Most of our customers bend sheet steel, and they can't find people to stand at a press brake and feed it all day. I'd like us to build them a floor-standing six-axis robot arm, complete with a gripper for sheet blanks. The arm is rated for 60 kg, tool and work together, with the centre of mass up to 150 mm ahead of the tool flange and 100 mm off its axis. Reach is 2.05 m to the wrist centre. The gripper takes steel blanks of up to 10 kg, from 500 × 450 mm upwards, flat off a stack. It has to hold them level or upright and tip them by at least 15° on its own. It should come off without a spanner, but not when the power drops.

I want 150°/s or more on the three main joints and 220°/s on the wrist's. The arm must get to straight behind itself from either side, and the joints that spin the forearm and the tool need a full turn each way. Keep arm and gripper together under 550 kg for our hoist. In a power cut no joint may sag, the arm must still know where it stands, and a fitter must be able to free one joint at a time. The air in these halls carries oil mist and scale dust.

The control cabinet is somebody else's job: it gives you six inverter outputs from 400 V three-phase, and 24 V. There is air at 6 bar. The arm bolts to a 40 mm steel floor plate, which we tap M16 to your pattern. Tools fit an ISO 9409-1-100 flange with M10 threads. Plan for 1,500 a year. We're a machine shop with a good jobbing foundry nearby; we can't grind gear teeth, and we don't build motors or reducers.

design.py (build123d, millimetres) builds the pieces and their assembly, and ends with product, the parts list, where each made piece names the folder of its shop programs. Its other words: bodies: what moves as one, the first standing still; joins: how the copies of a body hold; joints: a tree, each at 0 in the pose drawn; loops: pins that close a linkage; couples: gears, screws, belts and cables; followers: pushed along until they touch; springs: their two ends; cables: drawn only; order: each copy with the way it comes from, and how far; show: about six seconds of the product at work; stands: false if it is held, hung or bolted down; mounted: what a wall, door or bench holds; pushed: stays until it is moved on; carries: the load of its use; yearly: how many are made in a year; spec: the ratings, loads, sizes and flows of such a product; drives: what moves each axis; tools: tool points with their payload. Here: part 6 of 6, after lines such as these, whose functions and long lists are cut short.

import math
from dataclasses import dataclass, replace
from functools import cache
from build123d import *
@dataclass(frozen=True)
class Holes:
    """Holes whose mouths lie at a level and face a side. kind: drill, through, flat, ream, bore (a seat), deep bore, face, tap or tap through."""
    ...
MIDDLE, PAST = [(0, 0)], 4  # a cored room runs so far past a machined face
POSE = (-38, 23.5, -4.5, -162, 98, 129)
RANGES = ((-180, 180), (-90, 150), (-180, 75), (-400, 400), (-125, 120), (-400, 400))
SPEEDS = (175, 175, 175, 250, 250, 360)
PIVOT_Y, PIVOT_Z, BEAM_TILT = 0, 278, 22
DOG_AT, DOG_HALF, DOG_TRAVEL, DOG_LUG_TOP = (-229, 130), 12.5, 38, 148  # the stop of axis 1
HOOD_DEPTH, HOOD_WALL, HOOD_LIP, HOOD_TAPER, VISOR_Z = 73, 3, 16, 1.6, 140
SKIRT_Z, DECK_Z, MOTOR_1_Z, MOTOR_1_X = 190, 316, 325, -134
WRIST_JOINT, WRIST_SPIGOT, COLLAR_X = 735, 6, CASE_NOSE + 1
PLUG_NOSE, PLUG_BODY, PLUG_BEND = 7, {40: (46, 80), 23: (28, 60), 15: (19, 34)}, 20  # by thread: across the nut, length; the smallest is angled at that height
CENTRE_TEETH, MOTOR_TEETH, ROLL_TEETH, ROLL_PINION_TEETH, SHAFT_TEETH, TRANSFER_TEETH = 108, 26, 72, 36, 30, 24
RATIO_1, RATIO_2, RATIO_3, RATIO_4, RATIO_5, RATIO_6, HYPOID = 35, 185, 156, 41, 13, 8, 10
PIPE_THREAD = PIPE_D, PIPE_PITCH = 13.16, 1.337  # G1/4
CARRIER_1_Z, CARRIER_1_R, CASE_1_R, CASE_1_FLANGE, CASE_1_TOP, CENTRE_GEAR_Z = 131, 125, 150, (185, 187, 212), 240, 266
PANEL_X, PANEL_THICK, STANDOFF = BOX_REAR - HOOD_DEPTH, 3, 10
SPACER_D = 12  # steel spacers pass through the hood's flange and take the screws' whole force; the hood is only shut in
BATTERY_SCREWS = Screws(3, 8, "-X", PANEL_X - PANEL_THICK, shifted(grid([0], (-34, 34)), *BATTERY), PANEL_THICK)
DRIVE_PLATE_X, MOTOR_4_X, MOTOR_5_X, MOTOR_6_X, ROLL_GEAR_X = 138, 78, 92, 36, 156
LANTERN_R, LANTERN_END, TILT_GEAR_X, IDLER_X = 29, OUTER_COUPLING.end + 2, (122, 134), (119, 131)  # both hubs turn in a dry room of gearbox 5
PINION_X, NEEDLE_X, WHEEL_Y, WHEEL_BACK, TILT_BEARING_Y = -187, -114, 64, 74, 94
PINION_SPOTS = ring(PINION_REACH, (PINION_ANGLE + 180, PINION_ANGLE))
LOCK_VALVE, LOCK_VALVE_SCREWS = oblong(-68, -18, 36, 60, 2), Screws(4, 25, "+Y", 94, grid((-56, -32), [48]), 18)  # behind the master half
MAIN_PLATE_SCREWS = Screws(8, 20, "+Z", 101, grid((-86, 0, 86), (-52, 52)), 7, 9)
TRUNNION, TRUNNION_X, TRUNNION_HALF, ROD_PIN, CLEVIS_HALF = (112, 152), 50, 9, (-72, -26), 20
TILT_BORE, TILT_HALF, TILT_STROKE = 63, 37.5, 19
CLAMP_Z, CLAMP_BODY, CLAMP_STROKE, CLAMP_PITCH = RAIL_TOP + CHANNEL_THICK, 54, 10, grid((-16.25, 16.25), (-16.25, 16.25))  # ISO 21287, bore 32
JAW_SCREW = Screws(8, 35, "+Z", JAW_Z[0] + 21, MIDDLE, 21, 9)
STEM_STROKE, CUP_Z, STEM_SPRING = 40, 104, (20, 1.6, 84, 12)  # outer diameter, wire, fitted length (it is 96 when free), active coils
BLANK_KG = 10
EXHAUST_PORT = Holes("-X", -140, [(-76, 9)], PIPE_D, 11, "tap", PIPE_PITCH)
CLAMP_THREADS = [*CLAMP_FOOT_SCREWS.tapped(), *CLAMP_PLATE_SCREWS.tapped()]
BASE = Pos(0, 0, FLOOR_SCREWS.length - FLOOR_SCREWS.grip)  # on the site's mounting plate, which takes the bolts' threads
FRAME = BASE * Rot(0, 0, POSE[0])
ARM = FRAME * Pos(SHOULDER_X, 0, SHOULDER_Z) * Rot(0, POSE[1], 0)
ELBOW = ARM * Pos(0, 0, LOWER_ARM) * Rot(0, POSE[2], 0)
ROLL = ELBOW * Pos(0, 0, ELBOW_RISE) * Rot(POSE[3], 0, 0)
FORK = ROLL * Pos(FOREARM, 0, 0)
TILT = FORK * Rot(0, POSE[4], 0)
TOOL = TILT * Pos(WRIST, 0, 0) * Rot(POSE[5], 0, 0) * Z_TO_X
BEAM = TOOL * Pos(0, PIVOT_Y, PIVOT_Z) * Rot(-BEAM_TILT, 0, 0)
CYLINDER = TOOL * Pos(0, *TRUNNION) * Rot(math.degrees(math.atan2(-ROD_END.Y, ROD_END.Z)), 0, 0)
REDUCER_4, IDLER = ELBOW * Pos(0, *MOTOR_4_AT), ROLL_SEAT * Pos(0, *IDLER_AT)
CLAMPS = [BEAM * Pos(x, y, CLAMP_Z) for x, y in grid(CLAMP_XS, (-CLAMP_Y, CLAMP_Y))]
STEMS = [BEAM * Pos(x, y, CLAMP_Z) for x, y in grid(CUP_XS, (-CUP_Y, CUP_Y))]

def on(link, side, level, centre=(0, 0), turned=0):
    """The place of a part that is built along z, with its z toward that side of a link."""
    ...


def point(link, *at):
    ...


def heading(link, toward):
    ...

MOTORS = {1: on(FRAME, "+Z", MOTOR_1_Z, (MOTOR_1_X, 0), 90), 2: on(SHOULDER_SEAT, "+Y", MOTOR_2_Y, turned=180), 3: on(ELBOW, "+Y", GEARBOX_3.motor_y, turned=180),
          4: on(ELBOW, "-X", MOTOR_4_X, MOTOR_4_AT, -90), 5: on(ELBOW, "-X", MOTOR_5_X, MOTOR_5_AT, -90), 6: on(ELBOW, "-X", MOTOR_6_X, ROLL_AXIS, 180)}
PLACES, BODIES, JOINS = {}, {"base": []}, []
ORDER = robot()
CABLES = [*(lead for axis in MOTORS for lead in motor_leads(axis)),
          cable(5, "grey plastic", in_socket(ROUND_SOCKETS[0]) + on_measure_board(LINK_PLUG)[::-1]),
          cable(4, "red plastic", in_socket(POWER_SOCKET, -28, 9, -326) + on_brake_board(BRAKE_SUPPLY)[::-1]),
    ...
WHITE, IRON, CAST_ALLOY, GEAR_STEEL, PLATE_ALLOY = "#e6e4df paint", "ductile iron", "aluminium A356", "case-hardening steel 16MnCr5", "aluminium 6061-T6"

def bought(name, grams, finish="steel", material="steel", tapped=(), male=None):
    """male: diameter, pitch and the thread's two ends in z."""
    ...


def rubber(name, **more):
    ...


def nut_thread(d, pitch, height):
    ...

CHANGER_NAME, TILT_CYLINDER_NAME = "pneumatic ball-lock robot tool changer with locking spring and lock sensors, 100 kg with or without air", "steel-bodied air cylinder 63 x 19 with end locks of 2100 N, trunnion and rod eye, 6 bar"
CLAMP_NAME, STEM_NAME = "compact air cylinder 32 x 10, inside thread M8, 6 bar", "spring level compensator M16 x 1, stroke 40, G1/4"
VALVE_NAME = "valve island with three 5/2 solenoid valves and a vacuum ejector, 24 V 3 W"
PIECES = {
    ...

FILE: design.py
    "Pinion washer": bought("hardened washer 8.4 x 32 x 4", 0),
    "Keeper washer": bought("large washer ISO 7093 M5", 0),
    "Button screw": {"bought": "ISO7380 M8x16", "finish": "steel"},
    "Set screw": {"bought": "ISO4026 M5x8"},
    "Nut M4": {"bought": "ISO10511 M4"},
    "Lock nut": bought("slotted lock nut KM 3, M17 x 1", 0, tapped=nut_thread(17, 1, 5)),
    "Roll shim": bought("shim ring DIN 988 90 x 110, 0.1 to 1 as needed", 0),
    "Tilt shim": bought("shim ring DIN 988 50 x 62, 0.1 to 1 as needed", 0),
    "Bonded seal M6": bought("steel sealing washer with bonded lip, 6.7 x 11 x 1", 0),
    "Wrist washer": bought("hardened washer 10.5 x 22 x 3", 0),
    "Screw O-ring": rubber("O-ring 12 x 1.5, NBR"),
    "Spline washer": bought("hardened washer 8.4 x 40 x 4", 0),
    "Pinion shim": bought("shim ring DIN 988 17 x 24, 0.1 to 1 as needed", 0),
    "Mitre shim": bought("shim ring DIN 988 25 x 35, 0.1 to 1 as needed", 0),
    "Pinion needle bearing": bought("machined-ring needle bearing RNA6904, 25 x 37 x 30", 100, material="bearing steel"),
    **{f"Motor plug M{thread}": bought(f"keyed circular connector M{thread}, {kind}", grams, "nickel", "zinc", male=(thread, 1, 0, -PLUG_NOSE))
       for thread, kind, grams in ((40, "straight, 630 V, to 70 A", 380), (23, "straight, 630 V, to 30 A", 120), (15, "angled, 630 V, to 14 A", 40))},
    "Arm grommet": rubber("slit cable grommet, 40 mm, for a hole of 48"),
    "Tube grommet": rubber("slit cable grommet, 46 mm, for a hole of 54"),
    "Cover grommet": rubber("split slide-in cable grommet, 40 mm"),
    "Cable tie": {**bought("cable tie 500 x 4.8", 0, "black plastic", "PA6"), "flexible": True},
    "Bundle tie": {**bought("cable tie 120 x 4.8", 0, "black plastic", "PA6"), "flexible": True},
    "Changer valve": bought("5/2 solenoid valve with spring return, 24 V 1 W", 70, "black plastic", "aluminium"),
    "Flange cap": bought("sealing cap 25 x 7, NBR on a steel core", 8, "black rubber", "rubber NBR"),
    "Harness clip": bought("rubber-lined cable clamp DIN 3016, 44 x 15", 35, "zinc steel"),
    "Hood grommet": rubber("slit slide-in cable grommet, 22 mm"),
    "Pot magnet": bought("pot magnet 40 x 12 with counterbore, 250 N", 0, "nickel"),
    "Circlip": {**bought("internal circlip DIN 472 62 x 2", 0, "blackened steel", "spring steel"), "flexible": True},
    "Sealing cap": bought("sealing cap 62 x 8, NBR on a steel core", 30, WHITE, "rubber NBR"),
    "Oil plug": bought("screw plug DIN 908 M10 x 1 with sealing ring", 0, WHITE, male=(10, 1, 0, -8)),
    "Drain plug": bought("taper screw plug DIN 906 R1/4", 0, male=(*PIPE_THREAD, 0, -10)),
    "Drain fitting": bought("push-on fitting R1/4 with union nut, for oil-proof PA12 tube 10 x 8", 0, "nickel", "brass", male=(*PIPE_THREAD, 0, -9)),
    "Buffer": rubber("rubber buffer 20 x 12 with M6 stud", male=(6, 1, 0, -12)),
    "Bundle clamp": bought("saddle clamp for cable bundles, 48 x 32", 0, "zinc steel"),
    "Spacer": bought(f"steel spacer sleeve 6.4 x {SPACER_D} x {HOOD_DEPTH}", 0, "zinc steel"),
    "Standoff": bought("hexagon standoff M3 x 10", 0, "brass", "brass", nut_thread(3, 0.5, STANDOFF)),
    "Power socket": bought("rectangular modular panel connector 500 V, 3 poles of 70 A, 6 of 40 A, 24 of 10 A and earth", 190, "grey paint", "aluminium"),
    "Signal socket": bought("circular panel connector M23, 12 poles, 24 V", 45, "nickel", "brass", male=(20, 1.5, 0, -16)),
    "User socket": bought("circular panel connector M23, 19 poles, 24 V", 45, "nickel", "brass", male=(20, 1.5, 0, -16)),
    "Air port": bought("bulkhead fitting M16 x 1.5", 0, "nickel", "brass", male=(20, 1.5, 0, -16)),
    "Earth terminal": bought("ring terminal M6, 6 mm2", 0, "tin", "copper"),
    "Socket nut": bought("panel nut M20 x 1.5", 0, "nickel", "brass", nut_thread(20, 1.5, 4)),
    "Button boot": rubber("rubber sealing boot with plunger, for push buttons, 8 mm hole"),
    "Battery": bought("lithium battery pack 3.6 V 7.2 Ah in a holder, with fuse and diode", 60, "blue plastic", "plastic", BATTERY_SCREWS.tapped(6)),
    "Changer master half": bought(CHANGER_NAME, 3300, "#3d3a2c paint", "aluminium", LOCK_VALVE_SCREWS.tapped()),
    "Changer tool half": bought(CHANGER_NAME, 2200, "#3d3a2c paint", "aluminium", MAIN_PLATE_SCREWS.tapped()),
    "Tilt cylinder": bought(TILT_CYLINDER_NAME, 1300, "black paint", "steel"),
    "Tilt rod": bought(TILT_CYLINDER_NAME, 520, "chrome"),
    "Shock absorber": bought("shock absorber M14 x 1.5", 60, "blackened steel", male=(14, 1.5, 0, -14)),
    "Pivot bush": bought("sintered bush 12 x 16 x 40", 0, "bronze", "sintered bronze"),
    "Clamp cylinder": bought(CLAMP_NAME, 250, "aluminium", "aluminium", CLAMP_THREADS),
    "Clamp piston": bought(CLAMP_NAME, 70, "chrome", tapped=JAW_SCREW.tapped()),
    "Stem guide": bought(STEM_NAME, 0, "nickel", male=(16, 1, 0, -24)),
    "Stem plunger": bought(STEM_NAME, 0, "chrome", tapped=[Holes("+Z", CUP_Z, MIDDLE, PIPE_D, 11, "tap", PIPE_PITCH)]),
    "Stem spring": bought(STEM_NAME, 0, "stainless steel", "spring steel"),
    "Stem nut": bought("panel nut M16 x 1", 0, "nickel", tapped=nut_thread(16, 1, 6)),
    "Suction cup": rubber("bellows suction cup 60 mm, 1.5 folds, NBR, G1/4 male, 95 N", male=(*PIPE_THREAD, 0, -9)),
    "Valve manifold": bought(VALVE_NAME, 330, "aluminium", "aluminium", [EXHAUST_PORT]),
    "Solenoid valve": bought(VALVE_NAME, 90, "black plastic", "plastic"),
    "Silencer": bought("sintered exhaust silencer G1/4", 0, "brass", "brass", male=(*PIPE_THREAD, 0, -8)),
    "Hose tee": bought("push-in tee for 4 mm hose, 10 bar", 0, "light grey plastic", "plastic"),
    "Terminal row": bought("row of ten terminal blocks on a rail, 24 V", 120, "grey plastic", "plastic"),
    "Pressure switch": bought("digital vacuum switch 24 V with bracket", 70, "light grey plastic", "plastic"),
}


def hinge(name, parent, child, link, side, **more):
    return {"name": name, "type": "hinge", "on": parent, "moves": child, "at": point(link, 0, 0, 0), "axis": heading(link, side), **more}


def slide(name, parent, child, link, travel):
    return {**hinge(name, parent, child, link, "+Z", range=travel), "type": "slide"}


def couple(follows, drive, ratio, follower, driver, unit=False):
    return {"follows": follows, "drive": drive, "ratio": ratio, "between": [follower, driver], **({"unit": True} if unit else {})}


def drive(axis, piece, copy, rated, peak, **more):
    return {"joint": f"axis {axis}", "by": [f"{piece} stator-{copy}", f"{piece} rotor-{copy}"], "rated": rated, "peak": peak, "speed": SPEEDS[axis - 1], "brake": True, **more}


def move(seconds, *angles, **more):
    return {"move": {**{f"axis {k + 1}": a - POSE[k] for k, a in enumerate(angles)}, **{name.replace("_", " "): value for name, value in more.items()}}, "seconds": seconds}


LINKS = ("base", "frame", "lower arm", "elbow", "forearm", "tilt housing", "tool")
AXES = ((FRAME * Pos(0, 0, SKIRT_Z), "+Z"), (ARM, "+Y"), (ELBOW, "+Y"), (ROLL * Pos(250, 0, 0), "+X"), (TILT, "+Y"), (TOOL, "+Z"))
ANCHORS = [name for name in BODIES["base"] if name.startswith("Floor screw")]
JAWS = {f"clamp_{k}": CLAMP_STROKE for k in range(1, 5)}
product = {
    "name": "Six-axis industrial robot arm, 60 kg, 2.05 m, with a gripper for sheets of 10 kg",
    "yearly": 1500,
    "pieces": PIECES,
    "bodies": BODIES,
    # Lip seals and m6 dowels are sold oversize, and are drawn at their nominal size
    "joins": JOINS,
    # The ranges are the bare robot's. With this gripper's lower plate on, axis 5 must stop just short of -125
    "joints": [
        *(hinge(f"axis {k + 1}", LINKS[k], LINKS[k + 1], *AXES[k], range=[end - POSE[k] for end in RANGES[k]]) for k in range(6)),
        *(hinge(f"rotor {axis}", "frame" if axis < 3 else "elbow", f"rotor {axis}", place, "+Z") for axis, place in MOTORS.items()),
        hinge("centre gear", "frame", "centre gear", FRAME * Pos(0, 0, CENTRE_GEAR_Z), "+Z"),
        hinge("roll pinion", "elbow", "roll pinion", REDUCER_4 * Pos(DRIVE_PLATE_X, 0, 0), "+X"),
        hinge("idler 5", "elbow", "idler 5", IDLER * Pos(sum(IDLER_X) / 2, 0, 0), "+X"),
        hinge("outer shaft", "forearm", "outer shaft", ROLL * Pos(WRIST_JOINT, 0, 0), "+X"),
        hinge("inner shaft", "forearm", "inner shaft", ROLL * Pos(WRIST_JOINT, 0, 0), "+X"),
        *(hinge(f"pinion {axis}", "forearm", f"pinion {axis}", FORK * Pos(PINION_X, *centre), "+X") for axis, centre in zip((5, 6), PINION_SPOTS)),
        hinge("cross shaft", "tilt housing", "cross shaft", TILT * Pos(0, 50, 0), "+Y"),
        slide("stop dog", "base", "stop dog", on(BASE, "+Y", 0, DOG_AT), [-DOG_TRAVEL, DOG_TRAVEL]),
        hinge("beam tilt", "tool", "beam", BEAM, "+X", range=[0, BEAM_TILT]),
        hinge("trunnion", "tool", "tilt cylinder", CYLINDER, "+X"),
        slide("tilt stroke", "tilt cylinder", "tilt rod", CYLINDER, [-TILT_STROKE, 0]),
        *(slide(f"clamp {k}", "beam", f"jaw {k}", place, [0, CLAMP_STROKE]) for k, place in enumerate(CLAMPS, 1)),
        *(slide(f"stem {k}", "beam", f"stem {k}", place, [-STEM_STROKE, 0]) for k, place in enumerate(STEMS, 1)),
    ],
    "loops": [{"between": ["tilt rod", "beam"], "at": point(BEAM, 0, *ROD_PIN), "axis": heading(BEAM, "+X")}],
    "followers": [{"joint": "stop dog", "between": ["Stop dog-1", "Stop pin-1"], "pushed": True}],
    # The wrist's trains also turn with the axes before them, which the controller cancels; each is listed for its own axis only
    "couples": [
        couple("centre gear", "axis 1", RATIO_1, "Gearbox 1 input-1", "Gearbox 1 carrier-1", True),
        couple("rotor 1", "centre gear", -CENTRE_TEETH / MOTOR_TEETH, "Motor pinion-1", "Centre gear-1"),
        couple("rotor 2", "axis 2", RATIO_2, "Gearbox 2 input-1", "Gearbox 2 carrier-1", True),
        couple("rotor 3", "axis 3", -RATIO_3, "Gearbox 3 input-1", "Gearbox 3 carrier-1", True),
        couple("roll pinion", "axis 4", -ROLL_TEETH / ROLL_PINION_TEETH, "Roll pinion-1", "Roll gear-1"),
        couple("rotor 4", "roll pinion", -RATIO_4, "Reducer 4 input-1", "Reducer 4 output-1", True),
        couple("pinion 5", "axis 5", HYPOID, "Hypoid pinion 5-1", "Hypoid wheel 5-1", True),
        couple("outer shaft", "pinion 5", -TRANSFER_TEETH / SHAFT_TEETH, "Shaft gear-1", "Transfer gear-1"),
        couple("idler 5", "outer shaft", -3, "Gearbox 5 idler-1", "Gearbox 5 output-1", True),
        couple("rotor 5", "idler 5", RATIO_5 / 3, "Gearbox 5 input-1", "Gearbox 5 idler-1", True),
        couple("cross shaft", "axis 6", -1, "Mitre gear-2", "Mitre gear-1"),
        couple("pinion 6", "cross shaft", -HYPOID, "Hypoid pinion 6-1", "Hypoid wheel 6-1", True),
        couple("inner shaft", "pinion 6", -TRANSFER_TEETH / SHAFT_TEETH, "Inner gear-1", "Transfer gear-2"),
        couple("rotor 6", "inner shaft", -RATIO_6, "Gearbox 6 input-1", "Gearbox 6 output-1", True),
    ],
    # Rated torque: motor x ratio x 0.8 to 0.85 (0.75 with a hypoid set), or the gearbox's rating where that is less.
    "drives": [
        drive(1, "Main motor", 1, 1900, 4900), drive(2, "Shoulder motor", 1, 3724, 7400), drive(3, "Elbow motor", 1, 1590, 4000), drive(4, "Wrist motor", 1, 220, 620),
        drive(5, "Wrist motor", 2, 250, 600, **{"with": "axis 4"}), drive(6, "Wrist motor", 3, 150, 300, **{"with": "axis 5"}),  # motor 6 turns with axis 4 too
        {"joint": "tilt stroke", "by": ["Tilt cylinder-1", "Tilt rod-1"], "rated": 1680, "peak": 1870, "speed": 100},
        *({"joint": f"clamp {k}", "by": [f"Clamp cylinder-{k}", f"Clamp piston-{k}"], "rated": 410, "peak": 480, "speed": 100} for k in range(1, 5)),
    ],
    "springs": [{"copy": f"Stem spring-{k}", "from": ["beam", point(place, 0, 0, 3)], "to": [f"stem {k}", point(place, 0, 0, 3 + STEM_SPRING[2])]} for k, place in enumerate(STEMS, 1)],
    "tools": [{"on": "Tool flange-1", "at": point(TOOL, 0, 0, 0), "payload_kg": 60}],
    "carries": [{"on": [f"Pot magnet-{k}" for k in range(1, 5)], "newtons": round(9.81 * BLANK_KG)}],
    # The cabinet is left out. Its rails, each fused there, and what they feed:
    #   Drives, six inverter outputs, 3 x 400 V, at the power socket, on orange leads for 90 C that end in keyed plugs: motor 1 takes 11 A, 30 A at peak,
    #     and motor 3 9 A, 23 A, on 4 x 2.5 mm2; motor 2 takes 25 A, 50 A, on 4 x 6 mm2 (it is wound for 320 V at 175 degrees a second); motors 4 to 6
    #     take 2.4 A, 7 A, on 4 x 1 mm2. Each lead has an earth core, a brake pair and a PTC pair.
    #   Brakes, 24 V, 4.2 A, at the power socket: the brake contactor's output feeds the brake board, which passes it through a diode to each brake
    #     (0.9 A on axes 1 to 3, 0.5 A on 4 to 6; red pairs to the power leads). The coils discharge into a suppressor diode, so the brakes close fast.
    #   Brake release, 24 V, 1 A, at the power socket, live only while the cabinet's service key is turned and the drives are off: each of the board's
    #     six buttons switches a transistor that feeds one brake from it. In a power cut a 24 V, 2 Ah service battery plugs in there in the cabinet's place.
    #   Measurement, 24 V, 0.5 A, at the signal socket with the serial link (grey lead): the measurement board excites and reads the six resolvers
    #     (green leads). With the cabinet off it goes on reading them in short bursts from its 3.6 V battery, and so counts every turn.
    #   Tool, 24 V, 2 A, at the user socket, and 6 bar at the air port: the black bundle to the changer's master half, with its lock valve (0.04 A) and
    #     lock sensors, then through the changer to the terminal row, four solenoids (0.13 A each) and the vacuum switch on white wires.
    #   Earth: a yellow lead from the power socket to a screw of its own in the base.
    #   The stop buttons are on the cabinet and its pendant: two channels open the drive contactors and the brake contactor. There is no fan.
    # The tool bundle has slack for the cell's moves, not for the robot's whole range
    "cables": CABLES,
    # Screws are class 12.9, tightened to torque with thread locker, which also seals those that end in oil. The faces of gear case, drive plate,
    # wrist gearboxes and wrist head get anaerobic sealant. The base's covers and the deck plate are set in neutral, oil-proof silicone,
    # which also fills the gaps between the leads in the grommets of deck plate, hood and motor cover
    # Both rings of a taper bearing are listed in one step; a fitter presses each into its own seat
    "order": ORDER,
    "show": [move(2.2, 30, 35, 15, 0, 40, 0, beam_tilt=BEAM_TILT), move(0.8, 30, 44, 8, 0, 38, 0), move(0.3, **JAWS), move(0.8, 30, 20, 5, 0, 65, 0),
             move(1.6, -95, 10, 10, 0, -20, 90), move(0.3, **dict.fromkeys(JAWS, 0)), move(1.8, *POSE, beam_tilt=0)],
    "stands": False,
    "mounted": ["Base-1", *ANCHORS],
    "spec": {"grams": 478000, "volts": 400},
}
